**Background**
Teachers, streamers and people in video calls move about while they talk, and a fixed webcam loses them. We sell online and need a small motorised pan-tilt webcam that keeps one person in the picture by itself. Parcels get dropped, and customers turn the head by hand; both come back to us as returns.

**Goals**
- Picture of 1920 × 1080, at least 80° across the diagonal; stereo sound, without the drives being heard.
- Follows over at least 270° of pan and 40° of tilt up and down, at 120°/s.
- When asleep, the lens looks straight down, so anyone can see that it is off.
- A status light that shows from the front.
- 100,000 a year. Retail price about 180 dollars, factory cost below 45.

**Constraints**
- In every position it stays within a circle of 70 mm diameter and 110 mm of height. Mass at most 170 g.
- Stands on a desk, screws to a 1/4-20 UNC tripod (ISO 1222), and holds without tools on a flat steel monitor mount.
- Runs on 5 V and at most 5 W, from USB-C or a 3.5 × 1.35 mm barrel plug (5 V, 1 A).
- Withstands a 50 N press straight down on top of the head, and a hand twisting the head against its end of travel with 1.5 N·m in pan and 0.9 N·m in tilt.
- Survives a 1 m drop in its retail box.
- Runs all day indoors at up to 35 °C, in ordinary dust.
- A returned unit can be opened and repaired without breaking parts.

# The design

## What the hand and the parcel ask

The camera carries only itself, so abuse sizes the structure and smooth motion sizes the motors. The cases are 50 N down on the head, 1.5 N·m of pan twist and 0.9 N·m of tilt twist.

## Decisions

**1. One arm, with the head hung from its side.** The head reaches 23.3 mm to one side of the pan axis and the arm's cap 29.5 mm to the other. The whole turns within about 62 mm. A fork with a second arm of the same 11.7 mm would sweep about 68 of the 70 mm allowed, and needs two bearing seats in line across separate arms. One arm costs a cantilever, which decisions 3 and 4 must carry.

**2. Direct-drive brushless motors.** Small geared servos are cheap, but their teeth are heard by the microphones and break when a customer turns the head. The torque needed is small:

| Axis | Needed | Motor, running / peak |
|---|---|---|
| Tilt | 35 g head (estimate), 1 mm off balance: 0.34 mN·m; reaching 120°/s in 0.1 s: about 0.14 | 3 / 5.2 mN·m |
| Pan | 85 g (estimate) at 20 mm radius, same acceleration: 0.7 mN·m | 5 / 7.8 mN·m |

The rest covers bearing friction and cable twist. A steel disc of 12 × 2 mm (1.8 g) in the rear cap, 17 mm behind the tilt axis, shifts the head's balance by 0.9 mm. There is no brake; current holds the axes.

**3. One bearing size, two spacings.** All four bearings are MR106ZZ, 6 × 10 × 3 mm, with a static rating of 218 N. The tilt pair stands 12.1 mm apart, one of them beyond the arm's inner wall. A 50 N press acts 27.1 mm from the far bearing and puts 50 × 27.1 / 12.1 = 112 N on the near one. A 1.5 N·m twist puts 1500 / 12.1 = 124 N on each. The pan pair has only 6.9 mm, because the motor drivers' board lies 2 mm above the turntable floor. Wave washers take out the play with 4.5 N. A press on the head goes through solid shoulders, not through the pan washer.

**4. Metal from the tilt motor to the turntable floor.** Turntable, arm and hub are one PC-ABS moulding, so no joint sits at the arm's foot, where a sideways push on the head bends it most. A 1.5 mm aluminium plate bonded inside the arm carries the tilt motor and is screwed to an upright on the die-cast floor. The arm's side walls share the load.

**5. Stops in the housings, not in the motors.** In pan, a 20° lug under the floor meets a 20° block in the base shell, which gives ±160°. At 18.2 mm radius, 1.5 N·m is 82 N on 1.2 × 3.2 mm, or 21 MPa. In tilt, a 40° lug on the hub meets two ribs in the head's neck at ±90°, so sleep is the end of travel. There 0.9 N·m at 11.5 mm is 78 N on about 2.7 × 0.8 mm, or 36 MPa; PC-ABS yields near 50.

**6. Hall sensors and a creep to the stop.** Absolute encoders would know the angle at once, but cost two more precise parts. Two linear Hall sensors under each 14-pole ring repeat every 51.4°, so each axis finds its stop at power-on and counts from there. The cost aim decides this.

**7. Cables through hollow shafts.** A slip ring allows endless turning, which 270° doesn't need, and would have to pass the picture's fast signals. Instead, a micro-coaxial harness runs through both shafts. Their bores are 4 mm, or 3.5 mm inside a nylon sleeve, and the 2.8 × 1.2 mm plug passes end first. At least 70 mm of free length takes the pan twist. Both stators ride on the turntable beside their drivers, so no motor phase crosses a joint.

**8. Processor in the base.** In the head, its 1.2 W would warm a closed plastic shell beside the sensor. In the base, a silicone pad, 1.7 mm thick when squeezed and touching over 9 × 8.5 mm, leads the heat into a finned aluminium frame: 0.0017 / (3 × 0.0000765) = 7.4 K/W, or 8.9 K across the pad. The frame's own rise over the room's air has still to be worked out. Processor, image sensor and both motors at 0.22 A and 4.6 V take 3.4 W, which leaves 1.6 W for the rest.

**9. A foot for three mounts.** A brass 1/4-20 insert with 5.5 mm of thread is moulded into the bottom cover; its waist keeps it from pulling out. Four 12 × 3 mm magnets round it hold on steel. An EPDM ring grips the desk.

**10. A closed face.** The lens looks through a 0.8 mm glass set 0.2 mm below its rim. A foam ring, squeezed from 1 to 0.6 mm, seals the bezel against the lens. A 3.2 mm lens on a 1/2.8 inch sensor (about 6.4 mm diagonal) sees 2 × atan(3.2 / 3.2) = 90°.

## Making 100,000 a year

- **Injection moulded, PC-ABS:** base shell, port panel, bottom cover, turntable, arm cover, head barrel, front ring, rear cap. Bosses and ribs have draft; the base shell, turntable and head barrel need slides.
- **Injection moulded, other plastics:** light window, ribbed ring, bezel and lens holder in PC; light guide in acrylic.
- **Die-cast A380:** base frame, turntable floor, camera carrier. Only the fits and mounting faces are milled, and the holes drilled. Milling them whole would miss the cost aim.
- **Stamped or drawn:** arm stiffener (6061-T6), rotor cups (DC01), shield can (nickel silver), balance weight (galvanised steel).
- **Turned:** motor seats (6061-T6), shafts (stainless 303), tripod insert (brass). Bearing fits need this accuracy.
- **Rubber:** moulded silicone boots and grommet; die-cut EPDM foot, silicone thermal pad and foam gasket.
- **Boards:** seven in FR4, machine-placed.
- **Bought:** bearings, washers, circlips, stators, magnet rings, lens, glass, sockets, harness, magnets and 39 screws.

## Assembly and repair

1. Screw the frame, with its port board, into the base shell.
2. Put window, light guide and stiffener into the turntable.
3. Build the tilt motor, screw on the carrier, and fit both in the barrel. Add the focused camera, then face and rear cap.
4. Screw the tilt motor to the stiffener.
5. Build the pan motor, screw it to the floor, add the gimbal board and plug its leads.
6. Lift the floor in. Its stiffener screws draw it home; the floor screws follow through 2.2 mm holes that let it settle.
7. Close the arm cover and screw the pan rotor to the frame.
8. Fit and plug the main board, then add bottom cover and foot.

For repair, the foot peels off over four screws. The outer glued covers use film or a bead that lets go when warmed.

## Check against the brief

| Target | Verdict |
|---|---|
| 1080p, 80° | Met: 90° |
| Stereo, quiet drives | Two microphones; noise to be tested |
| 270° pan, ±40° tilt | Met: 300° and ±45° when tracking |
| 120°/s | The torque sum leaves 2.5 of 3 mN·m in tilt and 4.3 of 5 in pan for friction and cable drag, both to be tested |
| Lens down asleep | Met under power: 90°; unplugged, to be tested. If it drifts, a lighter balance weight lets the lens hang down |
| Status light | Met: window in the turntable's front |
| 70 mm circle, 110 mm high | Met: about 62 mm; 89.5 mm level, about 96 mm tilted |
| 170 g | Met: 146 g |
| Tripod, USB-C, barrel plug | Sockets as asked; the round insert needs a knurl, not in the model yet, and its hold against turning is to be tested |
| Steel mount | Estimated 6 N at the head; to be tested |
| 5 V, 5 W | To be measured; the main loads take 3.4 W |
| 50 N press | Bearings met, 112 of 218 N; arm rim estimated near 20 MPa, to be tested |
| 1.5 N·m pan twist | Met for a pure twist at bearings (124 of 218 N) and stop (21 of about 50 MPa). Missed if pushed from one side: 1500 / 28 = 54 N, where the upper pan bearing stands 29 N. Arm's torsion to be worked out and tested |
| 0.9 N·m tilt twist | Met for a pure twist: stop 36 of about 50 MPa; pan bearings 900 / 6.9 = 130 of 218 N. Missed by a sideways push on the head's top with the lens down: 900 / 19.5 = 46 N, where the upper pan bearing stands 21 N |
| 1 m drop, 35 °C all day, dust | To be tested; the retail box isn't designed yet |
| Repair | Met for the main, port and gimbal boards, the camera and whole motors; the light parts and arm plate are changed with the turntable |
| 45 dollars | Not costed; shared bearings, Hall sensors, castings and mouldings serve it |

Weak spots that stay open:

- A sideways push at head height loads the upper pan bearing 52 / 6.9 = 7.5 times over, so 29 N reaches its rating. On a desk the camera tips first; on a tripod it doesn't. The pan pair needs a wider spacing or two larger bearings before release, as the lower one reaches its rating at 33 N.
- A hard pull on the head flattens the pan washer, which then works close to its yield. Its stress when flat must be worked out, and a washer of stronger steel chosen if it sets.
- The processor and sensor boards can be finally laid out only with the pin tables of the chips bought.

design.py (build123d, millimetres) builds the pieces and their assembly, and ends with product, the parts list, where each made piece names the folder of its shop programs. Its other words: bodies: what moves as one, the first standing still; joins: how the copies of a body hold; joints: a tree, each at 0 in the pose drawn; stops: copies that meet at the end of a range; cables: drawn only; order: each copy with the way it comes from, and how far; show: about six seconds of the product at work; yearly: how many are made in a year; spec: the ratings, loads, sizes and flows of such a product; drives: what moves each axis; tools: tool points with their payload. Part 1 of 2:

FILE: design.py
"""Two-axis tracking webcam: a base, a turntable with one arm, and a camera head, on two direct-drive brushless motors."""

import functools
import math
from types import SimpleNamespace

from build123d import *


# ---- Base
BASE_R = 29
CONE = 5  # degrees a side: base, turntable, hub and arm all taper by this
SEAM_Z = 5.2
SEAM_EDGE = 0.15
BASE_TOP = 26
BASE_EDGE = 1
WALL = 1.5
DRAFT = 0.75  # of bosses and ribs in plastic
CAST_DRAFT, CAST_FILLET = 2.5, 0.5
PLAY = 0.05  # between mouldings
DECK_R = 20.3  # opening that the pan motor passes
PAN_LIP = (23.6, 24.6, 27.8)  # inner radius, outer radius, top
PAN_RANGE = 160
STOP_R = (16.6, 19.8)
STOP_ANGLE = 180 - PAN_RANGE  # width of the stop and of the lug
SHELL_BOSS_R = 22.6
SHELL_BOSS_ANGLES = (15, 165, 250, 290)
BOSS_R = 2  # for 1.7 mm thread-forming screws
PILOT_D = 1.35
RIB = 0.9
MIC_Y, MIC_Z, MIC_HOLE = -14.1, 9, 1
ARCH_HALF, ARCH_Z = 6.6, 15.7
PANEL_T, PANEL_PROUD, PANEL_GAP = 1.2, 0.25, 0.1
WING = (5.7, 8.2, 6.8, 16)  # behind the shell's wall: x from, x to, z from, z to
PANEL_LEDGE = (6.9, 7.6)  # on its back, against the main board's edge: z from, z to
DC_Z, DC_HOLE = 18.7, 4
COVER_Z, COVER_FLOOR = 0.7, 2.3
COVER_EDGE, COVER_ARC = 4.4, 5.8  # width and radius of its rounded edge
COVER_LIP = (1, 6.6)  # thickness, top
COVER_SCREW = 15.6  # x and y of the four screws
FOOT_R, FOOT_HOLE_R, FOOT_T = 24.3, 10, 1
TRIPOD_D, TRIPOD_PITCH = 6.35, 1.27  # 1/4-20 UNC tripod socket, ISO 1222
INSERT_D, INSERT_Z, INSERT_TOP = 9.8, 0.1, 5.6  # its face seats on the tripod's plate as soon as the foot gives
INSERT_WAIST = (8.2, 2.2, 2)  # under its flange: diameter, height above its face, width
TRIPOD_BOSS_R, TRIPOD_BOSS_TOP, COVER_RIB_TOP = 6.4, 6.8, 4.3
MAGNET_D, MAGNET_T, MAGNET_R, MAGNET_Z = 12, 3, 15, 1.9

# ---- Frame and boards in the base
FRAME_R, FRAME_Z, FRAME_TOP = 25.3, 11.6, 13.6
PAD_R, PAD_Z, PAN_MOTOR_Z = 12.4, 13, 14.6  # raised seat of the pan motor
FIN_R, FIN_T, FIN_TOP = (15.3, 24.6), 2, 22.5
FIN_ANGLES = (28, 2, -12, -26, -40, -54, -90, -126, -140, -154, -168, 178, 152)
FRAME_WINDOW = (8, 10.6, 17.4, 5.3)  # half width, y from, y to, half width of its way out
POST_R, SMALL_POST_R = 2.3, 1.9  # for M2 and M1.6
CLEAR_M16, CLEAR_M2 = 1.8, 2.2
BOARD_T, THIN_BOARD_T = 1, 0.8
MAIN_R, MAIN_HOLE_R, MAIN_TOP = 25.5, 6.5, 7.8
MAIN_TAB = (5.3, 27.1)  # under the USB socket: half width, y
MAIN_SLOT = (12, 3.2)  # leads the harness under the board: x of its end, width
PORT_SCREWS = [(-9, 20.3), (9, 20.3)]
PORT_BOARD = (17, 13.4, 25.1)  # half width, y from, radius
SPRING_PINS, SPRING_PITCH, SPRING_TAIL = (5.4, 15), 2, 0.9  # spring contacts from the port board to the main board: place, pitch, hole
USB = (8.94, 3.26, 7.35)  # shell of a USB Type-C receptacle: width, height, length
USB_MOUTH, USB_TONGUE, USB_DEEP = (8.34, 2.56), (6.69, 0.7, 4.45), 6.2  # USB Type-C standard
USB_Y = 28.6
DC_BODY = (6.4, 11.5, 6.5)  # socket for a 3.5 x 1.35 barrel plug: width, length, height
DC_AXIS, DC_FRONT, DC_MOUTH, DC_PIN, DC_DEEP = 3.6, 10.8, 3.9, 1.3, 8.5
DC_SLEEVE, DC_SWITCH, DC_TAB = 5, (3.3, 2.5), (1.6, 0.3, 3)  # terminals
DC_Y = 26.7  # its mouth, in a recess of the panel
CHIP, CHIP_T, CHIP_Y = 10, 0.9, -15.2  # video processor
CAN, CAN_H, CAN_T, CAN_CORNER, CAN_BEND = 16, 2, 0.4, 2.5, 0.8
CAN_FOOT, CAN_RELIEF = 10, 0.3  # it stands on the middle of each wall; its corners clear the tracks that leave it
HEAT_PAD, HEAT_PAD_T, HEAT_PAD_FITTED = 9, 2, 1.7
MIC, MIC_R = (3.76, 2.95, 1.1), 23.1
BOOT_R, BOOT_W, BOOT_ROOM, BOOT_DUCT, SQUEEZE = 20.2, 5, 2.5, 2, 0.45

# ---- Turntable and arm
TABLE_Z, SHOULDER_Z, DOME_Z = 27, 40.2, 42
SHOULDER_EDGE, SKIRT_EDGE = 2.6, 1.4
SKIRT_T = 2
WINDOW_W, WINDOW_H, WINDOW_Z, WINDOW_CORNER = 38.2, 7.2, 33.25, 1.3
WINDOW_T = 1
TILT_Z = 71.3
TILT_RANGE = 90
ARM_IN, ARM_OUT, ARM_W = 17.8, 27.4, 20.8
ARM_Z, ARM_CORNER, ARM_BLEND, ARM_FOOT = 26.9, 5, 12, 2
ARM_EDGE = (2, 0.9)  # inner, outer
FLARE_Z, FLARE_R = 39, 60
HUB_R, HUB_SEAM, HUB_END, HUB_EDGE = 13.3, 27, 29.2, 1.7
CHANNEL = (11.1, 7.9, 29.7, 3)  # hub radius, half width, foot, corner
ARM_PANEL = (11.6, 8.8, 28.7, 3.6)  # hub radius, half width, foot, corner
ARM_PANEL_T = 1.2
STUDS = 36
STUD_RINGS = ((9.85, 1.2), (9.05, 1.05), (8.3, 0.95), (7.65, 0.85), (7.05, 0.75))  # radius, diameter of a stud
HUB_LIP = (11.9, 17.2)  # radius, x of its end
STOP_LUG = (40, 14.2)  # on top of the lip: angle, x of its end
ARM_PEGS, PEG_D = (46.5, 56), 2  # locate the stiffener: z
TABLE_BOSS = (18, 10.8)
FLOOR_R, FLOOR_T = 24.4, 1.5
FLOOR_WINDOW = (9, 3)  # for the pan motor's plug
FLOAT_HOLE = 2.2  # lets the floor find its place against the stiffener
UPRIGHT = (3, 14, 35)  # thickness, width, top
STIFFENER_T = 1.5
STIFFENER = (11, 7.6, 30.4, 2.6)  # hub radius, half width, foot, corner
STIFFENER_SCREW = (4.6, 33)  # y, z
STIFFENER_WINDOW = (10, 7, 39)  # width, height, z
LEAD_SLIT = 2.4  # takes the tilt motor's lead once its plug has passed the pilot hole
GROMMET_R, GROMMET_WALL, GROMMET_GRIP, GROMMET_LIP = 1.5, 0.6, 0.2, (0.5, 0.6)  # lip: width, thickness
GIMBAL_Z, GIMBAL_HOLE_R = 32.2, 4.8
GIMBAL_OUTLINE = [(15, -12), (15, 14), (9, 20.5), (-9, 20.5), (-15, 14), (-15, 7.5), (-20.5, 7.5), (-20.5, -5.5), (-7.3, -5.5), (-7.3, -12)]
GIMBAL_SCREWS = [(-17.5, 0), (11.8, -8.8), (6.5, 17.3)]
GUIDE_W, GUIDE_T = 32, 1.2
GUIDE_Y, GUIDE_POST = -16.9, (13, -18, -13.6, 36)  # its back; posts: x from, y from, y to, top
LIGHT_BOARD, LIGHT_Y = (28.4, 6), -14.8

# ---- Head; y is measured from the tilt axis, the lens looks toward -y
HEAD_X = -5.1
FRONT, FRONT_SEAM, REAR_SEAM, REAR = -18, -15.9, 16.4, 19.5
FRONT_R, BARREL_ARC, FRONT_EDGE, REAR_EDGE = 18.15, 225, 1.7, 2.2
NECK_X, NECK_BORE = 17.5, 12.3
BLEND_R = (15.6, 17.35, 16.1)  # how far the neck's blend reaches from the tilt axis: front, top, rear
END_WALL = (13.6, 15)
GATE_X, GATE_D = 10, 1.3  # stub of the barrel's gate, under the rear cap
NECK_RIB, STOP_RIB_X = 2.6, 16.9  # ribs that centre the neck on the rotor: width, x where the two that stop the tilt end
CRADLE = 1.2  # height of the half collar that locates the carrier
REAR_DISC_R, REAR_DISC_DEEP, CAP_T = 12.6, 0.2, 1.2
WEIGHT_D, WEIGHT_T = 12, 2
GLASS_R, GLASS_Y, GLASS_T = 16.2, -17.8, 0.8
DISH_R, DISH_Y, DISH_DEEP, RING_T = 13.8, -16, 2, 1
RING_R, SPIGOT_END = 15.5, -13.6
RIBS, RIB_R, RIB_D = 60, (9.6, 12.7), 1
BEZEL_R, BEZEL_RING, BEZEL_BORE = 7.8, (6.55, 7.1), 5.35
BEZEL_Y, BEZEL_BACK, BEZEL_FLANGE_R = -14.5, -12, 8.9
LENS_Y, LENS_CONE, LENS_EYE_R = -14.3, 1.4, 1.35
NOSE_PLAY = 0.45  # round the lens, in the bezel
LENS_COLLAR = (6.8, -11.4, -9.8)  # radius, y from, y to
LENS_D, LENS_PITCH, LENS_BACK = 12, 0.5, -4.8  # M12 x 0.5 board lens
HOLDER_R, HOLDER_Y, EAR_T = 7.1, -9.2, 1.5
GASKET_R, GASKET_T = (5.45, 8.55), 1
SENSOR, SENSOR_Y = (7, 5, 0.8), -2.2  # 1/2.8 inch sensor; face of its board
SENSOR_BOARD = (-9, 7.3, 9.6)  # x from, x to, half height
EAR = (5.4, 7.2)  # x and z of the camera's screws from the optical axis
HOLDER_PEG, HOLDER_PEG_D = (4, 5.3), 1  # x and z of the pegs that centre the lens on the sensor
CARRIER_R, CARRIER_T, RAIL = 9.6, 1.5, (1, 4.5, 2)  # rails: y from, y to, thickness
BARREL_BOSS = (2.9, 1.8, 1.4)  # radius, radius of the counterbore, floor

# ---- Motors; z is measured from the seat's mounting face. Both stators ride on the turntable, beside their drivers.
# nose: length of the seat's pilot; low: z of the bearing in it; lead: radius at which the lead leaves; cut: x of the Hall board's flat
PAN = SimpleNamespace(stator=22.5, flange=21, pilot=12, nose=1.2, low=1, screws=17, hub=16, hub_pilot=8, hub_screws=12, board=26.2, lead=12.5, cut=None)
TILT = SimpleNamespace(stator=18, flange=19.6, pilot=11.6, nose=4.5, low=-4.2, screws=16, hub=15, hub_pilot=7, hub_screws=11, board=21.4, lead=8, cut=9.2)
SHAFT_D, BEARING_D, BEARING_W = 6, 10, 3  # ball bearing MR106ZZ, static rating 218 N
SHAFT_PLAY, SEAT_PLAY = 0.01, 0.01  # g6 in the bearing, G6 round it: the rings slide under the wave washer
SHAFT_BORE, SHAFT_TAIL = 4, 1.3
SEAT_FLANGE, SEAT_TOP, SEAT_WALL, SEAT_STEP, SEAT_SHOULDER = 3, 10.9, 0.8, 0.3, 0.75
STATOR_Z, STATOR_T, END_TURNS, SLOTS = 6.1, 4, 0.9, 12
AIR_GAP, RING_WALL, RING_Z, RING_H = 0.2, 1, 5.4, 5.2  # magnet ring
CUP_T, CUP_BEND, CUP_FLOOR = 0.8, 1.7, 13.3
HUB_T, SHAFT_TOP = 2, 15.4
WAVE_H, CLIP_T, CLIP_SLOT, CLIP_GROOVE = 0.2, 0.4, 0.5, 0.15
BOND = 0.03  # play of a bonded seat
LEAD_IN = 0.3
BUSH_WALL, BUSH_PROUD = 0.25, 0.3  # keeps the cables off the shaft's bore
LEAD_NOTCH, LEAD_HOLE = 2.6, 1.8  # in the Hall boards, in the tilt seat
PAN_LEAD_ANGLE = 222

# ---- Sockets: ways, x and y on their board, and the way that the cable leaves
PITCH, SOCKET_H, SOCKET_MOUTH, SOCKET_BACK, PLUG_END, PLUG_GRIP = 0.8, 1.75, 1.35, 1.45, 2.6, 0.04  # JST SUR
LEAD_WAYS, COAX_WAYS = (4, 8), (15, 20)
COAX_PITCH, COAX_ENDS = 0.4, 3  # slim micro-coaxial connector, pressed on from above; its plug passes the shafts end first
COAX_SOCKET, COAX_PLUG, COAX_BLADE = (2, 0.9), (2.8, 0.6), (0.8, 0.6)  # depth and height of each
MAIN_SOCKETS = {"harness": (20, 2, -11.5, 270)}  # on its underside
GIMBAL_SOCKETS = {"gimbal": (15, 10, 10, 180), "pan motor": (8, -10.6, 0, 270), "tilt motor": (8, 10.2, -0.6, 0), "light": (4, -3.6, -8.6, 0)}
SENSOR_SOCKET = (15, 0.4, 0, 0)

MOTOR_H = CUP_FLOOR + CUP_T
FLOOR_Z = PAN_MOTOR_Z + MOTOR_H
FLOOR_TOP = FLOOR_Z + FLOOR_T
ARM_WALL_X = ARM_IN + WALL
ROTOR_X = ARM_WALL_X - MOTOR_H
MAIN_Z = MAIN_TOP - BOARD_T
PORT_TOP = DC_Z - DC_AXIS
USB_Z = MAIN_TOP + USB[1] / 2
SENSOR_BACK = SENSOR_Y + BOARD_T
CAP_INSIDE = REAR - REAR_DISC_DEEP - CAP_T
COVER_SCREWS = [(a * COVER_SCREW, b * COVER_SCREW) for a in (-1, 1) for b in (-1, 1)]
TABLE_SCREWS = [(a * TABLE_BOSS[0], b * TABLE_BOSS[1]) for a in (-1, 1) for b in (-1, 1)]
EARS = [(EAR[0], -EAR[1]), (-EAR[0], EAR[1])]
HOLDER_PEGS = [(HOLDER_PEG[0], -HOLDER_PEG[1]), (-HOLDER_PEG[0], HOLDER_PEG[1])]
SPRING_PLACES = [(SPRING_PINS[0] + side * SPRING_PITCH / 2, SPRING_PINS[1]) for side in (-1, 1)]
CARRIER_BOSSES = [(a * EAR[0], b * EAR[1]) for a in (-1, 1) for b in (-1, 1)]
COVER_SCREW_Z = MAIN_Z - 1.3
TOWER_R = BEARING_D / 2 + SEAT_WALL
HUB_BORE = TILT.flange / 2 + 3 * PLAY
TILT_LEAD_Z = TILT_Z - TILT.lead

LOW = (Align.CENTER, Align.CENTER, Align.MIN)
CUT = Mode.SUBTRACT
ALONG_X, ALONG_Y, UPSIDE_DOWN = Rot(0, 90, 0), Rot(-90, 0, 0), Rot(180, 0, 0)
HUB_AXIS = Pos(0, 0, TILT_Z) * ALONG_X * Rot(0, 0, 180)
LENS_AXIS = Pos(HEAD_X, 0, 0) * ALONG_Y


def tan(degrees):
    return math.tan(math.radians(degrees))


def polar(r, degrees):
    return r * math.cos(math.radians(degrees)), r * math.sin(math.radians(degrees))


def three(d):
    """Three screws on a pitch circle of diameter d."""
    return [polar(d / 2, a) for a in (0, 120, 240)]


def cone_r(z):
    return BASE_R - tan(CONE) * (z - SEAM_Z)


def hub_r(x):
    return HUB_R - tan(CONE) * (x - ARM_IN)


def barrel_r(y):
    return FRONT_R - BARREL_ARC + math.sqrt(BARREL_ARC**2 - (y - FRONT_SEAM) ** 2)


SHELL_SCREWS = [polar(SHELL_BOSS_R, a) for a in SHELL_BOSS_ANGLES]
MIC_ANGLE = math.degrees(math.asin(MIC_Y / (cone_r(MIC_Z) - WALL)))


def profile(*points):
    """A half section through corners (r, z), or (r, z, radius) where one is rounded."""
    with BuildSketch(Plane.XZ) as half:
        Polygon(*[p[:2] for p in points], align=None)
        for r, z, radius in (p for p in points if len(p) == 3):
            fillet(half.vertices().sort_by_distance((r, z, 0))[0], radius)
    return half.sketch


def turned(*points):
    """That half section, revolved about z."""
    with BuildPart() as body:
        revolve(profile(*points), Axis.Z)
    return body.part


def peg(r, root, tip, draft=0.0, mode=Mode.ADD):
    """A boss, or a hole, of radius r at its root, which narrows by the draft toward its tip."""
    high = abs(tip - root)
    with Locations((0, 0, min(root, tip))):
        if draft:
            radii = (r, r - high * tan(draft))
            Cone(*(radii if tip > root else radii[::-1]), high, align=LOW, mode=mode)
        else:
            Cylinder(r, high, align=LOW, mode=mode)


def brick(xs, ys, zs, mode=Mode.ADD):
    with Locations(tuple(sum(v) / 2 for v in (xs, ys, zs))):
        Box(*(abs(b - a) for a, b in (xs, ys, zs)), mode=mode)


def roots(body, z, beyond):
    """The edges where ribs and posts stand on the plate at that height, further out than a radius."""
    plate = body.faces().filter_by(Plane.XY).filter_by_position(Axis.Z, z - 0.01, z + 0.01).sort_by(SortBy.AREA)[-1]
    return [edge for wire in plate.inner_wires() if math.hypot(wire.center().X, wire.center().Y) > beyond for edge in wire.edges()]


def cone_band(inner, outer, z0, z1):
    """A ring between two offsets from the outer cone."""
    return turned((cone_r(z0) + inner, z0), (cone_r(z0) + outer, z0), (cone_r(z1) + outer, z1), (cone_r(z1) + inner, z1))


def sector(radii, z0, z1, middle, angle):
    with BuildPart() as block:
        revolve(profile((radii[0], z0), (radii[1], z0), (radii[1], z1), (radii[0], z1)).rotate(Axis.Z, middle - angle / 2), Axis.Z, angle)
    return block.part


# ---------------------------------------------------------------- Base


def arch(gap, y):
    """Outline of the port panel, on a plane whose normal points to -y."""
    half, foot = ARCH_HALF - gap, SEAM_Z - 1
    spread = tan(DRAFT) * (ARCH_Z - foot)
    with BuildSketch(Plane.XZ.offset(-y)) as outline:
        with BuildLine():
            Polyline((-half, ARCH_Z), (-half - spread, foot), (half + spread, foot), (half, ARCH_Z))
            ThreePointArc((half, ARCH_Z), (0, ARCH_Z + half), (-half, ARCH_Z))
        make_face()
    return outline.sketch


def make_base_shell():
    deck = BASE_TOP - WALL
    lip_in, lip_out, lip_top = PAN_LIP
    with BuildPart() as shell:
        revolve(profile((cone_r(SEAM_Z) - WALL, SEAM_Z), (BASE_R - SEAM_EDGE, SEAM_Z), (cone_r(SEAM_Z + SEAM_EDGE), SEAM_Z + SEAM_EDGE), (cone_r(BASE_TOP), BASE_TOP, BASE_EDGE),
                        (lip_out, BASE_TOP), (lip_out - PLAY, lip_top), (lip_in + PLAY, lip_top), (lip_in, BASE_TOP), (DECK_R, BASE_TOP), (DECK_R, deck), (cone_r(deck) - WALL, deck, 0.6)), Axis.Z)
        add(sector((STOP_R[0], DECK_R + 1), deck, BASE_TOP, 90, STOP_ANGLE))  # pan stop
        for angle in SHELL_BOSS_ANGLES:
            with BuildSketch(Plane.XY.offset(FRAME_TOP + 2).rotated((0, 0, angle))):
                with Locations((SHELL_BOSS_R + 2.7, 0)):
                    Rectangle(2.9, RIB)
            extrude(amount=deck - FRAME_TOP - 1.8, taper=-DRAFT)  # ties the boss to the wall
        with Locations(*SHELL_SCREWS):
            peg(BOSS_R + 0.1, deck + 0.2, FRAME_TOP, DRAFT)
            peg(PILOT_D / 2 + 0.03, FRAME_TOP, deck, 0.5, CUT)
        extrude(arch(0, BASE_R + 1), amount=6.5, mode=CUT)
        with Locations(Pos(0, MIC_Y, MIC_Z) * ALONG_X):
            peg(MIC_HOLE / 2, -BASE_R, BASE_R, mode=CUT)  # one on each side
    return shell.part


def make_port_panel():
    inside = PANEL_PROUD - PANEL_T
    x0, x1, z0, z1 = WING
    behind = -WALL - PLAY
    with BuildPart() as panel:
        extrude(arch(PANEL_GAP, BASE_R + 1), amount=8)
        add(cone_band(inside, PANEL_PROUD, SEAM_Z, BASE_TOP), mode=Mode.INTERSECT)
        with BuildPart() as wings:
            for side in (-1, 1):
                brick((side * x0, side * x1), (20, 30), (z0, z1))
            add(cone_band(behind - 1, inside + 0.3, SEAM_Z, BASE_TOP), mode=Mode.INTERSECT)
            with BuildPart(mode=CUT):
                add(cone_band(behind, 1, SEAM_Z, BASE_TOP))
                extrude(arch(PANEL_GAP, BASE_R + 1), amount=8, mode=CUT)
        with BuildPart():  # ledge that takes a push on the panel's foot
            brick((-x0, x0), (MAIN_TAB[1] + PANEL_GAP, BASE_R), PANEL_LEDGE)
            add(cone_band(behind - 1, inside + 0.3, SEAM_Z, BASE_TOP), mode=Mode.INTERSECT)
        brick((-DC_BODY[0] / 2 - 0.2, DC_BODY[0] / 2 + 0.2), (20, DC_Y + PLAY), (PORT_TOP - 0.2, BASE_TOP), CUT)  # recess for the DC socket's face
        with Locations(Pos(0, 0, DC_Z) * ALONG_Y):
            peg(DC_HOLE / 2, DC_Y - 1, BASE_R + 1, mode=CUT)
        with BuildSketch(Plane.XZ.offset(-BASE_R - 1)):
            with Locations((0, USB_Z)):
                RectangleRounded(USB[0] + 0.2, USB[1] + 0.2, 1.4)
        extrude(amount=6, mode=CUT)
    return panel.part


def insert_outside():
    """Corners (r, z) of the tripod insert, from its face to the end of its flange."""
    r, long, (waist, z, wide) = INSERT_D / 2, INSERT_TOP - INSERT_Z, INSERT_WAIST
    return [(r - 0.2, 0), (r, 0.2), (r, z), (waist / 2, z), (waist / 2, z + wide), (r, z + wide), (r, long)]


def make_bottom_cover():
    lip_t, lip_top = COVER_LIP
    lip_r = lambda z: cone_r(z) - WALL - PLAY
    with BuildPart() as cover:
        with BuildSketch(Plane.XZ):
            with BuildLine():
                start, end = (BASE_R - COVER_EDGE, COVER_Z), (BASE_R, SEAM_Z - SEAM_EDGE)
                Polyline((lip_r(lip_top) - lip_t, SEAM_Z - 1), (lip_r(lip_top) - lip_t + PLAY, lip_top), (lip_r(lip_top), lip_top), (lip_r(SEAM_Z), SEAM_Z), (BASE_R - SEAM_EDGE, SEAM_Z), end)
                RadiusArc(start, end, -COVER_ARC)
                Polyline(start, (FOOT_R + 0.15, COVER_Z), (FOOT_R + 0.1, FOOT_T), (0, FOOT_T), (0, COVER_FLOOR), (FOOT_R, COVER_FLOOR))
                TangentArc((FOOT_R, COVER_FLOOR), (lip_r(lip_top) - lip_t, SEAM_Z - 1), tangent=(1, 0))
            make_face()
        revolve(axis=Axis.Z)
        brick((-WING[1] - 0.3, WING[1] + 0.3), (20, 30), (SEAM_Z, lip_top + 1), CUT)  # way for the port panel
        peg(TRIPOD_BOSS_R, COVER_Z, TRIPOD_BOSS_TOP, 1)
        with BuildSketch(Plane.XY.offset(COVER_FLOOR)):
            with PolarLocations((TRIPOD_BOSS_R + math.hypot(COVER_SCREW, COVER_SCREW)) / 2 - 1.6, 4, 45):
                Rectangle(14, RIB + 0.1)
        extrude(amount=COVER_RIB_TOP - COVER_FLOOR, taper=1)  # tie the tripod socket to the screws
        add(Pos(0, 0, INSERT_Z) * turned((0, 0), *insert_outside(), (0, INSERT_TOP - INSERT_Z)), mode=CUT)
        peg(TRIPOD_D / 2, INSERT_TOP, INSERT_TOP + 0.2, 30, CUT)  # left by the pin that carries the insert
        with PolarLocations(MAGNET_R, 4):
            peg(MAGNET_D / 2 + 1.1, COVER_FLOOR, COVER_RIB_TOP, 1)
            peg(MAGNET_D / 2 + 0.07, COVER_RIB_TOP, MAGNET_Z, 0.5, CUT)
        with Locations(*COVER_SCREWS):
            peg(3.3, COVER_FLOOR - 0.2, MAIN_Z, 1)
            peg(2.25, FOOT_T, COVER_SCREW_Z, 1, CUT)
            peg(CLEAR_M2 / 2, COVER_SCREW_Z, MAIN_Z, mode=CUT)
    return cover.part


def make_foot_pad():
    with BuildPart() as pad:
        with BuildSketch():
            Circle(FOOT_R)
            Circle(FOOT_HOLE_R, mode=CUT)
        extrude(amount=FOOT_T)
    return pad.part


def make_tripod_insert():
    with BuildPart() as insert:
        revolve(profile((TRIPOD_D / 2, 0), *insert_outside(), (TRIPOD_D / 2, INSERT_TOP - INSERT_Z)), Axis.Z)
    return insert.part


def frame_window():
    half, y0, y1, way = FRAME_WINDOW
    with BuildSketch(Plane.XY.offset(MAIN_TOP)) as window:
        with Locations((0, (y0 + y1) / 2)):
            Rectangle(2 * half, y1 - y0)
        with Locations((0, BASE_R - 5)):
            Rectangle(2 * way, 16)
        fillet(window.vertices(), 1)
    return window.sketch


def frame_casting(stock=0.0):
    """The frame as it leaves the die, with stock on the motor's face and in its pilot bore."""
    with BuildPart() as frame:
        recess = PAN.hub_screws / 2 + 2.2
        revolve(profile((PAN.hub_pilot / 2 - stock, PAD_Z), (recess, PAD_Z), (recess + 0.4, FRAME_Z), (FRAME_R, FRAME_Z), (FRAME_R - 0.1, FRAME_TOP), (PAD_R + 0.3, FRAME_TOP),
                        (PAD_R, PAN_MOTOR_Z), *([(PAD_R, PAN_MOTOR_Z + stock)] if stock else []), (PAN.hub_pilot / 2 - stock, PAN_MOTOR_Z + stock)), Axis.Z)
        with BuildSketch(Plane.XY.offset(FRAME_TOP)):
            with Locations(*[Location(polar(sum(FIN_R) / 2, a), a) for a in FIN_ANGLES]):
                SlotOverall(FIN_R[1] - FIN_R[0], FIN_T)
        extrude(amount=FIN_TOP - FRAME_TOP, taper=CAST_DRAFT)
        fillet(roots(frame, FRAME_TOP, PAD_R), CAST_FILLET)
        with BuildSketch(Plane.XY.offset(FRAME_Z)):
            with Locations((0, CHIP_Y - 0.3)):
                RectangleRounded(HEAT_PAD + 1, HEAT_PAD - 0.4, 1)
        extrude(amount=MAIN_TOP + CHIP_T + HEAT_PAD_FITTED - FRAME_Z)  # takes the processor's heat
        with Locations(*COVER_SCREWS):
            peg(POST_R + 0.15, FRAME_Z, MAIN_TOP, CAST_DRAFT)
        with Locations(*PORT_SCREWS):
            peg(SMALL_POST_R + 0.15, FRAME_Z, MAIN_TOP, CAST_DRAFT)
            peg(SMALL_POST_R, FRAME_TOP, PORT_TOP - BOARD_T, CAST_DRAFT)
        fillet(roots(frame, FRAME_Z, FIN_R[0] + 2), CAST_FILLET)
        extrude(frame_window(), amount=FIN_TOP, mode=CUT)
    return frame.part


def make_base_frame():
    with BuildPart() as frame:
        add(frame_casting())
        with Locations(*three(PAN.hub_screws), *SHELL_SCREWS):
            peg(CLEAR_M16 / 2, MAIN_TOP, PAN_MOTOR_Z, mode=CUT)
        with Locations(*COVER_SCREWS):
            peg(1, MAIN_TOP, FRAME_TOP, mode=CUT)  # M2
        with Locations(*PORT_SCREWS):
            peg(0.8, MAIN_TOP, PORT_TOP, mode=CUT)  # M1.6
    return frame.part


def make_shield_can():
    with BuildPart() as can:
        with BuildSketch():
            RectangleRounded(CAN, CAN, CAN_CORNER)
        extrude(amount=CAN_H)
        fillet(can.edges().group_by(Axis.Z)[-1], CAN_BEND + CAN_T)
        offset(amount=-CAN_T, openings=can.faces().sort_by(Axis.Z)[0])
        with BuildSketch():
            RectangleRounded(HEAT_PAD + 0.1, HEAT_PAD + 0.1, 0.5)  # holds the thermal pad
        extrude(amount=CAN_H, mode=CUT)
        with GridLocations(CAN, CAN, 2, 2):
            Box(CAN - CAN_FOOT, CAN - CAN_FOOT, CAN_RELIEF, align=LOW, mode=CUT)  # ways for the tracks
    return can.part


def make_thermal_pad():
    with BuildPart() as pad:
        with BuildSketch():
            RectangleRounded(HEAT_PAD, HEAT_PAD, 0.5)
        extrude(amount=HEAT_PAD_T)
    return pad.part


def make_microphone_boot():
    """Its origin is the microphone's; +x points at the wall."""
    top = FRAME_Z + SQUEEZE - MAIN_TOP
    with BuildPart() as boot:
        brick((BOOT_R - MIC_R, 8), (-BOOT_W / 2, BOOT_W / 2), (0, top))
        add(cone_band(SQUEEZE - WALL, 5, SEAM_Z, BASE_TOP).rotate(Axis.Z, 180).translate((-MIC_R, 0, -MAIN_TOP)), mode=CUT)
        Box(MIC[0] - 0.2, MIC[1] - 0.2, BOOT_ROOM, align=LOW, mode=CUT)
        with Locations(Pos(0, 0, MIC_Z + 0.2 - MAIN_TOP) * ALONG_X):
            peg(BOOT_DUCT / 2, 0, 8, mode=CUT)
    return boot.part


# ---------------------------------------------------------------- Turntable and arm


def dome(z0, skirt=0.0, top=0.0, edge=SHOULDER_EDGE):
    """The turntable's round body from z0 up, or the room inside its walls."""
    rim = (cone_r(SHOULDER_Z - top) - skirt, SHOULDER_Z - top + skirt * 0.13)
    with BuildPart() as body:
        with BuildSketch(Plane.XZ) as half:
            with BuildLine():
                Polyline((0, DOME_Z - top), (0, z0), (cone_r(z0) - skirt, z0), rim)
                TangentArc((0, DOME_Z - top), rim, tangent=(1, 0))
            make_face()
            fillet(half.vertices().sort_by(Axis.Y)[-2], edge)
        revolve(half.sketch.rotate(Axis.Z, 180), Axis.Z)
    return body.part


def keyhole(plane, r, half, foot, corner):
    """Outline of the arm and its hub."""
    with BuildSketch(plane) as outline:
        with Locations(Location((0, TILT_Z), -90)):
            Circle(r)
        with Locations((0, foot)):
            Rectangle(2 * half, TILT_Z - foot, align=(Align.CENTER, Align.MIN))
        fillet(outline.vertices().group_by(Axis.Y)[1], ARM_BLEND)
        fillet(outline.vertices().group_by(Axis.Y)[0], corner)
    return outline.sketch


def beyond_arm(depth):
    """All that lies outside the arm's outer face, taken depth further in; its foot flares with the cone."""
    x = ARM_OUT - depth
    with BuildPart() as space:
        extrude(profile((x, 95), (x, FLARE_Z, FLARE_R), (x + tan(CONE) * (FLARE_Z - 20), 20), (40, 20), (40, 95)), amount=20, both=True)
    return space.part


def arm_prism(x, outline, long, taper):
    with BuildPart() as prism:
        extrude(keyhole(Plane.YZ.offset(x), *outline), amount=long)
        if taper:
            draft([f for f in prism.faces() if abs(f.normal_at().X) < 0.1], Plane.YZ.offset(x), taper)
    return prism.part


@functools.cache
def turntable_skin():
    with BuildPart() as arm:
        add(arm_prism(ARM_IN + PLAY, (HUB_R - 0.12, ARM_W / 2, ARM_Z, ARM_CORNER), 12, CONE))
        add(beyond_arm(0.1), mode=CUT)
        fillet([e for e in arm.edges() if e.bounding_box().min.X > ARM_OUT - 1], ARM_EDGE[1])
        fillet(arm.faces().sort_by(Axis.X)[0].edges(), ARM_EDGE[0])
    with BuildPart() as skin:
        add(body := dome(TABLE_Z - 9))
        add(arm.part)
        fillet(new_edges(body, arm.part, combined=skin.part), ARM_FOOT)
        with Locations(HUB_AXIS):
            peg(HUB_R, ARM_IN, HUB_SEAM, CONE)
        split(bisect_by=Plane.XY.offset(TABLE_Z))
        fillet(skin.faces().sort_by(Axis.Z)[0].edges(), SKIRT_EDGE)
    return skin.part


def window_plate(gap, inner, outer):
    with BuildPart() as plate:
        with BuildSketch(Plane.XZ):
            with Locations((0, WINDOW_Z)):
                RectangleRounded(WINDOW_W + 2 * gap, WINDOW_H + 2 * gap, WINDOW_CORNER + gap)
        extrude(amount=BASE_R + 2)
        add(cone_band(inner, outer, TABLE_Z, SHOULDER_Z), mode=Mode.INTERSECT)
    return plate.part


def turntable_room():
    return dome(TABLE_Z - 1, SKIRT_T, WALL, 1.2)


def make_turntable():
    lip_r, lip_end = HUB_LIP
    lug_angle, lug_end = STOP_LUG
    r, half, foot, corner = ARM_PANEL
    with BuildPart() as table:
        add(turntable_skin())
        add(turntable_room(), mode=CUT)
        with Locations(*TABLE_SCREWS):
            peg(BOSS_R + 0.1, SHOULDER_Z - 0.3, FLOOR_TOP, DRAFT)
            peg(PILOT_D / 2 + 0.03, FLOOR_TOP, SHOULDER_Z - WALL, 0.5, CUT)
        add(arm_prism(ARM_WALL_X, CHANNEL, 12, -1), mode=CUT)
        with BuildPart(mode=CUT):  # rebate for the arm cover
            add(arm_prism(ARM_WALL_X, (r + 0.1, half + 0.1, foot - 0.1, corner + 0.1), 12, 0))
            add(beyond_arm(ARM_PANEL_T), mode=Mode.INTERSECT)
        with Locations(HUB_AXIS):
            peg(lip_r, ARM_IN, lip_end)  # runs inside the neck
            peg(hub_r(HUB_SEAM) + 0.3, HUB_SEAM, HUB_END, mode=CUT)
            peg(HUB_BORE, lip_end, ARM_WALL_X, mode=CUT)
        with BuildSketch(Plane.YZ.offset(lip_end)):  # lug that stops the tilt
            with Locations((0, TILT_Z)):
                Polygon((0, 0), polar(HUB_R, 90 - lug_angle / 2), polar(HUB_R, 90 + lug_angle / 2), align=None)
                Circle(lip_r, mode=Mode.INTERSECT)
                Circle(HUB_BORE, mode=CUT)
        extrude(amount=lip_end - lug_end, dir=(-1, 0, 0), taper=0.5)
        with Locations(*[Pos(0, 0, z) * ALONG_X for z in ARM_PEGS]):
            add(turned((0, ARM_WALL_X), (PEG_D / 2, ARM_WALL_X), (PEG_D / 2, ARM_WALL_X + 1), (PEG_D / 2 - LEAD_IN, ARM_WALL_X + 1 + LEAD_IN), (0, ARM_WALL_X + 1 + LEAD_IN)))
        add(window_plate(0.1, -WINDOW_T, 1), mode=CUT)
        brick((-GUIDE_W / 2 - 0.1, GUIDE_W / 2 + 0.1), (-BASE_R, GUIDE_Y), (WINDOW_Z - GUIDE_T / 2 - PLAY, WINDOW_Z + GUIDE_T / 2 + PLAY), CUT)
    return table.part


def stud(d):
    with BuildPart() as dot:
        with BuildSketch(Plane.XZ):
            with BuildLine():
                Polyline((0, d / 4), (0, 0), (d / 2, 0))
                TangentArc((0, d / 4), (d / 2, 0), tangent=(1, 0))
            make_face()
        revolve(axis=Axis.Z)
    return dot.part


def make_arm_cover():
    seam, rim = HUB_SEAM + 0.1, hub_r(HUB_SEAM) - 0.03
    with BuildPart() as cover:
        add(arm_prism(ARM_WALL_X, ARM_PANEL, 12, 0))
        add(beyond_arm(ARM_PANEL_T), mode=Mode.INTERSECT)
        with BuildPart(mode=CUT):  # the outer face, which sweeps up into the cap
            add(beyond_arm(0))
            add(HUB_AXIS * turned((0, seam), (rim + 2.2, seam), (rim + 2.2, ARM_OUT - 0.05), (rim + 0.9, ARM_OUT + 0.1), (rim - 0.6, ARM_OUT + 0.9), (0, ARM_OUT + 0.9)), mode=CUT)
        add(HUB_AXIS * turned((0, seam), (rim, seam), (hub_r(HUB_END) - 0.03, HUB_END, HUB_EDGE), (0, HUB_END)))
        add(HUB_AXIS * turned((0, HUB_SEAM - 2), (ARM_PANEL[0] - 1, HUB_SEAM - 2), (ARM_PANEL[0] - 1.1, HUB_END - ARM_PANEL_T, 0.6), (0, HUB_END - ARM_PANEL_T)), mode=CUT)
        for k, (r, d) in enumerate(STUD_RINGS):
            with Locations(HUB_AXIS * Pos(0, 0, HUB_END)):
                with PolarLocations(r, STUDS, 180 / STUDS * k):
                    add(stud(d))
    return cover.part


def make_light_window():
    return window_plate(0, -WINDOW_T, 0)


def make_light_guide():
    x0, y0, y1, top = GUIDE_POST
    with BuildPart() as guide:
        with BuildSketch(Plane.XY.offset(WINDOW_Z - GUIDE_T / 2)):
            Circle(cone_r(WINDOW_Z + GUIDE_T / 2) - WINDOW_T - PLAY)
            with Locations((0, GUIDE_Y)):
                Rectangle(GUIDE_W, BASE_R, align=(Align.CENTER, Align.MAX), mode=Mode.INTERSECT)
        extrude(amount=GUIDE_T)
        for side in (-1, 1):
            brick((side * x0, side * GUIDE_W / 2), (y0, y1), (FLOOR_TOP, top))
        half = LIGHT_BOARD[0] / 2 + PLAY
        brick((-half, half), (LIGHT_Y - THIN_BOARD_T - PLAY, LIGHT_Y + PLAY), (FLOOR_TOP, top), CUT)  # grooves for the light board
    return guide.part


def floor_casting(stock=0.0):
    thick, wide, top = UPRIGHT
    with BuildPart() as floor:
        peg(FLOOR_R, FLOOR_Z, FLOOR_TOP, CAST_DRAFT)
        peg(PAN.pilot / 2 - stock, FLOOR_Z, FLOOR_TOP, mode=CUT)
        with Locations(*GIMBAL_SCREWS):
            peg(SMALL_POST_R + 0.1, FLOOR_TOP, GIMBAL_Z, CAST_DRAFT)
        with BuildSketch(Plane.XY.offset(FLOOR_TOP)):
            with Locations((ARM_WALL_X - thick / 2 + 0.25, 0)):
                Rectangle(thick + 0.5, wide)
        extrude(amount=top - FLOOR_TOP, taper=CAST_DRAFT)
        fillet(roots(floor, FLOOR_TOP, PAN.hub / 2), CAST_FILLET)
        chamfer(floor.edges().group_by(Axis.Z)[-1].sort_by(Axis.X)[-1], 0.8)  # leads it in behind the stiffener
        with BuildSketch(Plane.XY.offset(FLOOR_Z)):
            with Locations(Location(polar(PAN.lead, PAN_LEAD_ANGLE), PAN_LEAD_ANGLE + 90)):
                RectangleRounded(*FLOOR_WINDOW, 0.8)
        extrude(amount=FLOOR_T, taper=-2 * CAST_DRAFT, mode=CUT)
        if not stock:
            brick((ARM_WALL_X, FLOOR_R), (-wide, wide), (FLOOR_TOP, top), CUT)  # milled face for the stiffener
        with BuildPart() as lug:  # meets the stop in the base
            add(sector(STOP_R, BASE_TOP - WALL + 0.3, FLOOR_Z, -90, STOP_ANGLE))
            draft([f for f in lug.faces() if abs(f.normal_at().Z) < 0.1], Plane(origin=(0, 0, BASE_TOP), z_dir=(0, 0, -1)), 1.5)
    return floor.part


def pan_seat_screws():
    return [polar(PAN.screws / 2, PAN_LEAD_ANGLE + a) for a in (60, 180, 300)]


def make_turntable_floor():
    y, z = STIFFENER_SCREW
    with BuildPart() as floor:
        add(floor_casting())
        with Locations(*pan_seat_screws()):
            peg(CLEAR_M16 / 2, FLOOR_Z, FLOOR_TOP, mode=CUT)
        with Locations(*TABLE_SCREWS):
            peg(FLOAT_HOLE / 2, FLOOR_Z, FLOOR_TOP, mode=CUT)
        with Locations(*GIMBAL_SCREWS):
            peg(0.8, FLOOR_Z, GIMBAL_Z, mode=CUT)  # M1.6
        with Locations(*[Pos(0, side * y, z) * ALONG_X for side in (-1, 1)]):
            peg(0.8, ARM_WALL_X - UPRIGHT[0], ARM_WALL_X, mode=CUT)  # M1.6
    return floor.part


def stiffener_screws():
    y, z = STIFFENER_SCREW
    return [(-y, z), (y, z)]


def tilt_seat_screws():
    return [(v, TILT_Z + u) for u, v in three(TILT.screws)]


def make_arm_stiffener():
    """Flat: its x and y are the product's y and z."""
    with BuildPart() as plate:
        with BuildSketch():
            add(keyhole(Plane.XY, *STIFFENER))
            with Locations((0, TILT_Z)):
                Circle(TILT.pilot / 2 + PLAY, mode=CUT)
            with Locations(*tilt_seat_screws()):
                Circle(CLEAR_M16 / 2, mode=CUT)
            with Locations(*stiffener_screws()):
                Circle(FLOAT_HOLE / 2, mode=CUT)
            with Locations(*[(0, z) for z in ARM_PEGS]):
                Circle(PEG_D / 2 + PLAY, mode=CUT)
            with Locations((0, STIFFENER_WINDOW[2])):
                RectangleRounded(*STIFFENER_WINDOW[:2], GROMMET_R, mode=CUT)  # cables from the turntable
            SlotCenterPoint((0, (TILT_LEAD_Z + TILT_Z) / 2), (0, TILT_LEAD_Z), LEAD_SLIT, mode=CUT)
        extrude(amount=STIFFENER_T)
    return plate.part


def make_cable_grommet():
    """Lines the stiffener's window."""
    wide, high, _ = STIFFENER_WINDOW
    outline = lambda more, mode=Mode.ADD: RectangleRounded(wide + 2 * more, high + 2 * more, GROMMET_R + more, mode=mode)
    with BuildPart() as grommet:
        for z, more, thick in ((0, GROMMET_GRIP, STIFFENER_T), (STIFFENER_T, *GROMMET_LIP)):
            with BuildSketch(Plane.XY.offset(z)):
                outline(more)
                outline(-GROMMET_WALL, CUT)
            extrude(amount=thick)
    return grommet.part


# ---------------------------------------------------------------- Head


def barrel_body(y0, y1):
    """A length of the barrel, about its own z."""
    at = lambda y: (barrel_r(y), y)
    with BuildPart() as body:
        with BuildSketch(Plane.XZ) as half:
            with BuildLine():
                Polyline(at(y0), (0, y0), (0, y1), at(y1))
                ThreePointArc(at(y1), at((y0 + y1) / 2), at(y0))
            make_face()
        revolve(half.sketch.rotate(Axis.Z, 180), Axis.Z)
    return body.part


def neck_section(angle):
    """Section through the tilt axis: a blend from the hub's cone to the barrel's flank. Angle 0 is the rear, 90 the top."""
    c, s = polar(1, angle)
    front, top, rear = BLEND_R
    reach = top + c * (rear - front) / 2 + c * c * ((rear + front) / 2 - top)
    flank = lambda r: HEAD_X + math.sqrt(barrel_r(r * c) ** 2 - (r * s) ** 2)
    way = Vector(flank(reach + 0.01) - flank(reach), 0.01).normalized().rotate(Axis.Z, 4)
    start, end = Vector(ARM_IN, HUB_R), Vector(flank(reach), reach) + Vector(-way.Y, way.X) * 0.04
    span = (end - start).length
    blend = Edge.make_bezier(start, start + Vector(-1, tan(CONE)) * span * 0.38, end - way * span * 0.42, end)
    inside = Wire.make_polygon([end, (end.X - 1.5, 9), (ARM_IN, 9), start], close=False)
    return Plane((0, 0, 0), x_dir=(1, 0, 0), z_dir=(0, -s, c)) * Wire([blend, *inside.edges()])


@functools.cache
def head_skin():
    with BuildPart() as skin:
        add(Solid.make_loft([neck_section(a) for a in range(-20, 201, 10)]))
        split(bisect_by=Plane.XY)
        mirror(about=Plane.XY)
        add(LENS_AXIS * barrel_body(FRONT_SEAM - 1, REAR_SEAM + 1))
        brick((-30, NECK_X), (FRONT_SEAM, REAR_SEAM), (-30, 30), Mode.INTERSECT)
    return skin.part


def bore_r(y):
    """Inside the barrel, which draws toward the front."""
    return barrel_r(y + 2) - WALL + 0.05


def barrel_bore():
    ys = (FRONT_SEAM - 1, -8, 0, 7, END_WALL[0])
    return LENS_AXIS * turned((0, ys[0]), *[(bore_r(y), y) for y in ys], (0, ys[-1]))


def neck_ribs():
    """Each rib's angle from the top, its offset across, and the x of its end. The top one ends under the hub's lug; the others meet it."""
    stop = TILT_RANGE + STOP_LUG[0] / 2
    return [(0, 0, STOP_LUG[1] - LEAD_IN), *[(side * stop, -side * NECK_RIB / 2, STOP_RIB_X) for side in (-1, 1)]]


def make_head_barrel():
    boss_r, sink_r, floor = BARREL_BOSS
    rotor, deep = cup_r(TILT) + CUP_T + BOND, 3
    with BuildPart() as barrel:
        add(head_skin())
        with BuildPart(mode=CUT):
            with Locations(ALONG_X):
                peg(NECK_BORE, NECK_X, deep, 0.5)
            for angle, across, end in neck_ribs():
                with BuildPart(mode=CUT):
                    with BuildSketch(Plane.YZ.offset(end).rotated((angle, 0, 0))):
                        with Locations((across, rotor - 1)):
                            Rectangle(NECK_RIB, 3, align=(Align.CENTER, Align.MIN))
                    extrude(amount=end - deep, dir=(-1, 0, 0), taper=-0.5)
                    with Locations(ALONG_X):
                        peg(rotor + 0.08, STOP_RIB_X, deep, 0.5, CUT)
        add(barrel_bore(), mode=CUT)
        with Locations(LENS_AXIS):
            peg(barrel_r(REAR_SEAM) - WALL, REAR_SEAM, END_WALL[1], 1, CUT)
            with Locations((GATE_X, 0)):
                peg(GATE_D / 2, END_WALL[1], REAR_SEAM, 2)
            with Locations(*CARRIER_BOSSES):
                peg(boss_r + 0.1, END_WALL[0] + 0.2, RAIL[1], DRAFT)
                peg(sink_r + 0.1, END_WALL[1], RAIL[1] + floor, DRAFT, CUT)
                peg(CLEAR_M16 / 2, RAIL[1], RAIL[1] + floor, mode=CUT)
        add(LENS_AXIS * Pos(*EARS[1]) * sector((SMALL_POST_R + BOND, boss_r - PLAY), RAIL[1] - CRADLE, RAIL[1], 180, 160))  # the carrier slides home into it
    return barrel.part


def make_front_ring():
    seat, seam, spigot = GLASS_Y + GLASS_T, FRONT_SEAM - 0.1, bore_r(SPIGOT_END) - PLAY
    with BuildPart() as ring:
        revolve(profile((DISH_R, DISH_Y), (DISH_R, seat), (GLASS_R + 0.1, seat), (GLASS_R + 0.1, FRONT), (FRONT_R, FRONT, FRONT_EDGE), (FRONT_R, seam), (FRONT_R - SEAM_EDGE, FRONT_SEAM),
                        (spigot + 0.03, FRONT_SEAM), (spigot, SPIGOT_END - LEAD_IN), (spigot - 0.15, SPIGOT_END), (RING_R + 0.1, SPIGOT_END), (RING_R + PLAY, DISH_Y)), Axis.Z)
    return ring.part

def make_rear_cap():
    spigot, root = barrel_r(REAR_SEAM) - WALL - PLAY, REAR_SEAM + 0.1
    with BuildPart() as cap:
        revolve(profile((0, REAR - REAR_DISC_DEEP), (REAR_DISC_R, REAR - REAR_DISC_DEEP), (REAR_DISC_R + 0.1, REAR), (barrel_r(REAR), REAR, REAR_EDGE), (barrel_r(root), root), (barrel_r(root) - SEAM_EDGE, REAR_SEAM),
                        (spigot, REAR_SEAM), (spigot - 0.1, END_WALL[1] + 0.2), (spigot - 1, END_WALL[1] + 0.2), (spigot - 1.1, CAP_INSIDE, 0.8), (0, CAP_INSIDE)), Axis.Z)
        peg(WEIGHT_D / 2 + 1.1, CAP_INSIDE, CAP_INSIDE - WEIGHT_T, 1)  # holds the balance weight
        peg(WEIGHT_D / 2 + 0.08, CAP_INSIDE - WEIGHT_T, CAP_INSIDE, 0.5, CUT)
    return cap.part


def make_balance_weight():
    with BuildPart() as weight:
        Cylinder(WEIGHT_D / 2, WEIGHT_T, align=LOW)
    return weight.part


def make_ribbed_ring():
    deep = DISH_Y + DISH_DEEP
    slope = math.degrees(math.atan2(DISH_DEEP, DISH_R - BEZEL_R))
    long, r = RIB_R[1] - RIB_R[0], RIB_D / 2
    rib = turned((0, -r), (r, -r, 0.9 * r), (0.3 * r, long), (0, long))
    with BuildPart() as ring:
        revolve(profile((BEZEL_R + PLAY, deep), (DISH_R, DISH_Y), (RING_R, DISH_Y), (RING_R, DISH_Y + RING_T), (DISH_R + 0.3, DISH_Y + RING_T), (BEZEL_R + 0.3, deep + RING_T), (BEZEL_R + PLAY, deep + RING_T)), Axis.Z)
        with PolarLocations(RIB_R[1], RIBS, 180 / RIBS):
            add(Pos(0, 0, DISH_Y + tan(slope) * (DISH_R - RIB_R[1]) + 0.2) * Rot(0, slope - 90, 0) * Rot(0, 0, -90) * rib)
    return ring.part


def make_lens_bezel():
    behind = DISH_Y + DISH_DEEP + RING_T
    r0, r1 = BEZEL_RING
    with BuildPart() as bezel:
        revolve(profile((BEZEL_BORE + LEAD_IN, BEZEL_BACK), (BEZEL_BORE, BEZEL_BACK - LEAD_IN), (BEZEL_BORE, BEZEL_Y + 0.2), (r0 - 0.1, BEZEL_Y), (r0, BEZEL_Y - 0.4), (r1, BEZEL_Y - 0.4), (r1 + 0.1, BEZEL_Y), (BEZEL_R - 0.03, BEZEL_Y + 0.2), (BEZEL_R, behind),
                        (BEZEL_FLANGE_R, behind), (BEZEL_FLANGE_R, BEZEL_BACK)), Axis.Z)
    return bezel.part


def make_dust_gasket():
    with BuildPart() as gasket:
        with BuildSketch():
            Circle(GASKET_R[1])
            Circle(GASKET_R[0], mode=CUT)
        extrude(amount=GASKET_T)
    return gasket.part


def make_lens_holder():
    with BuildPart() as holder:
        peg(HOLDER_R + 0.1, SENSOR_Y, HOLDER_Y, 1)
        with BuildSketch(Plane.XY.offset(SENSOR_Y - EAR_T)):
            SlotCenterPoint((0, 0), EARS[0], 2 * SMALL_POST_R)
            with Locations(*EARS):
                Circle(CLEAR_M16 / 2, mode=CUT)
        extrude(amount=EAR_T)
        peg(LENS_D / 2, HOLDER_Y, SENSOR_Y, mode=CUT)  # M12 x 0.5
        with Locations(*HOLDER_PEGS):
            r, tip = HOLDER_PEG_D / 2, SENSOR_BACK - 0.1
            add(turned((0, SENSOR_Y), (r, SENSOR_Y), (r, tip - LEAD_IN), (r - 0.15, tip), (0, tip)))
    return holder.part


def carrier_casting(stock=0.0):
    y0, y1, thick = RAIL
    with BuildPart() as carrier:
        with Locations(ALONG_X):
            peg(CARRIER_R, ROTOR_X - CARRIER_T, ROTOR_X + stock)
            peg(TILT.hub_pilot / 2 - stock, ROTOR_X - CARRIER_T, ROTOR_X + stock, mode=CUT)
        with BuildSketch(Plane.XZ.offset(-y1)):
            with Locations(*[(HEAD_X - EAR[0], side * EAR[1]) for side in (-1, 1)]):
                Rectangle(ROTOR_X - 0.5 - HEAD_X + EAR[0], thick, align=(Align.MIN, Align.CENTER))
        extrude(amount=y1 - y0, taper=1.5)
        with Locations(LENS_AXIS):
            for place in CARRIER_BOSSES:
                with Locations(place):
                    peg(SMALL_POST_R, y1, SENSOR_BACK if place in EARS else y0, 1.5)
    return carrier.part


def tilt_rotor_screws():
    """y and z of the screws into the tilt shaft's flange."""
    return three(TILT.hub_screws)


def make_camera_carrier():
    with BuildPart() as carrier:
        add(carrier_casting())
        with Locations(*[Pos(0, y, z) * ALONG_X for y, z in tilt_rotor_screws()]):
            peg(CLEAR_M16 / 2, ROTOR_X - CARRIER_T, ROTOR_X, mode=CUT)
        with Locations(*[LENS_AXIS * Pos(*place) for place in CARRIER_BOSSES]):
            peg(0.8, SENSOR_BACK, RAIL[1], mode=CUT)  # M1.6
    return carrier.part


# ---------------------------------------------------------------- Motors


def cup_r(m):
    """Inside the cup."""
    return m.stator / 2 + AIR_GAP + RING_WALL


def seat_outside(m):
    """Corners (r, z) from the pilot's end to the tower's."""
    pilot, flange, tower = m.pilot / 2 - 0.02, m.flange / 2, TOWER_R - BOND / 2
    return [(pilot - LEAD_IN, -m.nose), (pilot, LEAD_IN - m.nose), (pilot, 0), (flange, 0), (flange, SEAT_FLANGE), (tower + SEAT_STEP, SEAT_FLANGE), (tower + SEAT_STEP, STATOR_Z), (tower, STATOR_Z),
            (tower, SEAT_TOP - LEAD_IN), (tower - 0.2, SEAT_TOP)]


def seat_bores(m):
    """Corners (r, z) of the upper and the lower bearing's bore, each from its mouth to the shoulder between them."""
    r = (BEARING_D + SEAT_PLAY) / 2
    bore = lambda mouth, way, floor: [(r + 0.2, mouth), (r, mouth + way * LEAD_IN), (r, floor), (BEARING_D / 2 - SEAT_SHOULDER, floor)]
    return bore(SEAT_TOP, -1, SEAT_TOP - BEARING_W), bore(-m.nose, 1, m.low + BEARING_W + WAVE_H)


def lead_holes(m):
    """Where the lead passes through the seat's flange, if it doesn't pass outside it."""
    return [(-m.lead, 0)] * (m.lead < m.flange / 2)


def motor_seat(m):
    upper, lower = seat_bores(m)
    with BuildPart() as seat:
        revolve(profile(*seat_outside(m), *upper, *lower[::-1]), Axis.Z)
        with Locations(*three(m.screws)):
            peg(0.8, 0, SEAT_FLANGE, mode=CUT)  # M1.6
        for place in lead_holes(m):
            with Locations(place):
                peg(LEAD_HOLE / 2, 0, SEAT_FLANGE, mode=CUT)
    return seat.part


def shaft_end(m):
    return m.low - SHAFT_TAIL


def shaft_outside(m):
    """Corners (r, z) from the free end to the rotor's, without the ring's groove."""
    r, hub, pilot, under, end = (SHAFT_D - SHAFT_PLAY) / 2, m.hub / 2, m.hub_pilot / 2 - 0.02, CUP_FLOOR - HUB_T, shaft_end(m)
    return [(r - 0.2, end), (r, end + LEAD_IN), (r, SEAT_TOP), (r + 0.5, SEAT_TOP), (r + 0.5, under), (hub, under), (hub, CUP_FLOOR), (pilot, CUP_FLOOR), (pilot, SHAFT_TOP - LEAD_IN), (pilot - LEAD_IN, SHAFT_TOP)]


def motor_shaft(m):
    bore, groove, wall, end = SHAFT_BORE / 2, SHAFT_D / 2 - CLIP_GROOVE, m.low - CLIP_T, shaft_end(m)
    with BuildPart() as shaft:
        revolve(profile(*shaft_outside(m), (bore + LEAD_IN, SHAFT_TOP), (bore, SHAFT_TOP - LEAD_IN), (bore, end + LEAD_IN), (bore + LEAD_IN, end)), Axis.Z)
        revolve(profile((groove, wall + CLIP_SLOT), (groove, wall), (SHAFT_D, wall), (SHAFT_D, wall + CLIP_SLOT)), Axis.Z, mode=CUT)
        with Locations(*three(m.hub_screws)):
            peg(0.8, CUP_FLOOR - HUB_T, CUP_FLOOR, mode=CUT)  # M1.6
    return shaft.part


def rotor_cup(m):
    r = cup_r(m)
    with BuildPart() as cup:
        revolve(profile((0, CUP_FLOOR), (r, CUP_FLOOR, CUP_BEND), (r, RING_Z), (r + CUP_T, RING_Z), (r + CUP_T, MOTOR_H, CUP_BEND + CUP_T), (0, MOTOR_H)), Axis.Z)
        peg(m.hub_pilot / 2 + 0.03, CUP_FLOOR, MOTOR_H, mode=CUT)
        with Locations(*three(m.hub_screws)):
            peg(CLEAR_M16 / 2, CUP_FLOOR, MOTOR_H, mode=CUT)
    return cup.part


def tube(outer, inner, high):
    with BuildPart() as ring:
        Cylinder(outer, high, align=LOW)
        Cylinder(inner, high, align=LOW, mode=CUT)
    return ring.part


def tooth_span(m):
    return TOWER_R + 0.9, m.stator / 2 - 0.6


def stator_stack(m):
    root, tip = tooth_span(m)
    with BuildPart() as stack:
        with BuildSketch(Plane.XY.offset(STATOR_Z)):
            Circle(m.stator / 2)
            Circle(tip, mode=CUT)
            with PolarLocations(tip, SLOTS, 180 / SLOTS):
                Rectangle(2, 0.8, mode=CUT)
            with PolarLocations((root + tip) / 2, SLOTS):
                Rectangle(tip - root + 0.4, m.stator / 14)
            Circle(root)
            Circle(TOWER_R, mode=CUT)
        extrude(amount=STATOR_T)
    return stack.part


def stator_winding(m):
    # A solid coil round each tooth
    root, tip = tooth_span(m)
    with BuildPart() as coil:
        with BuildSketch(Plane.YZ.offset(root + 0.05)):
            with Locations((0, STATOR_Z + STATOR_T / 2)):
                RectangleRounded(2 * root * tan(180 / SLOTS) - 0.1, STATOR_T + 2 * END_TURNS, 0.9)
                Rectangle(m.stator / 14, STATOR_T, mode=CUT)
        extrude(amount=tip - root - 0.25)
    with BuildPart() as winding:
        with PolarLocations(0, SLOTS):
            add(coil.part)
    return winding.part


def make_bearing_inner():
    r, ring = SHAFT_D / 2, SHAFT_D / 2 + 0.55
    return turned((r, 0, 0.2), (ring, 0), (ring, BEARING_W), (r, BEARING_W, 0.2))


def make_bearing_outer():
    # One body with its balls and shields
    r, ring, shield = BEARING_D / 2, BEARING_D / 2 - 0.45, SHAFT_D / 2 + 0.58
    return turned((shield, 0.15), (ring, 0.15), (ring, 0), (r, 0, 0.2), (r, BEARING_W, 0.2), (ring, BEARING_W), (ring, BEARING_W - 0.15), (shield, BEARING_W - 0.15))


def make_retaining_ring():
    with BuildPart() as ring:
        add(tube(SHAFT_D / 2 + 0.55, SHAFT_D / 2 - CLIP_GROOVE, CLIP_T))
        brick((0, SHAFT_D), (-0.5, 0.5), (0, CLIP_T), CUT)
    return ring.part


def hall_board(m):
    with BuildPart() as board:
        with BuildSketch():
            Circle(m.board / 2)
            Circle(TOWER_R + SEAT_STEP + PLAY, mode=CUT)
            with Locations((-m.board / 2, 0)):  # way for the lead; over a hole in the seat it opens the ring
                RectangleRounded(m.board if lead_holes(m) else m.board - 2 * m.lead + 1.6, LEAD_NOTCH, 0.6, mode=CUT)
            if m.cut:
                with Locations((m.cut, 0)):  # clears the hub's lug
                    Rectangle(m.board, m.board, align=(Align.MIN, Align.CENTER), mode=CUT)
        extrude(amount=THIN_BOARD_T)
    return board.part


def make_pan_seat():
    return motor_seat(PAN)


def make_tilt_seat():
    return motor_seat(TILT)


def make_pan_shaft():
    return motor_shaft(PAN)


def make_tilt_shaft():
    return motor_shaft(TILT)


def make_pan_rotor_cup():
    return rotor_cup(PAN)


def make_tilt_rotor_cup():
    return rotor_cup(TILT)


def make_pan_hall_board():
    return hall_board(PAN)


def make_tilt_hall_board():
    return hall_board(TILT)


def magnet_ring(m):
    return tube(cup_r(m) - BOND, m.stator / 2 + AIR_GAP, RING_H)


def cable_bush(m):
    return tube(SHAFT_BORE / 2 - BOND, SHAFT_BORE / 2 - BUSH_WALL, SHAFT_TOP + BUSH_PROUD - shaft_end(m))


def make_wave_washer():
    # The room that its waves take when fitted
    return tube(BEARING_D / 2 - 0.1, BEARING_D / 2 - 0.8, WAVE_H)
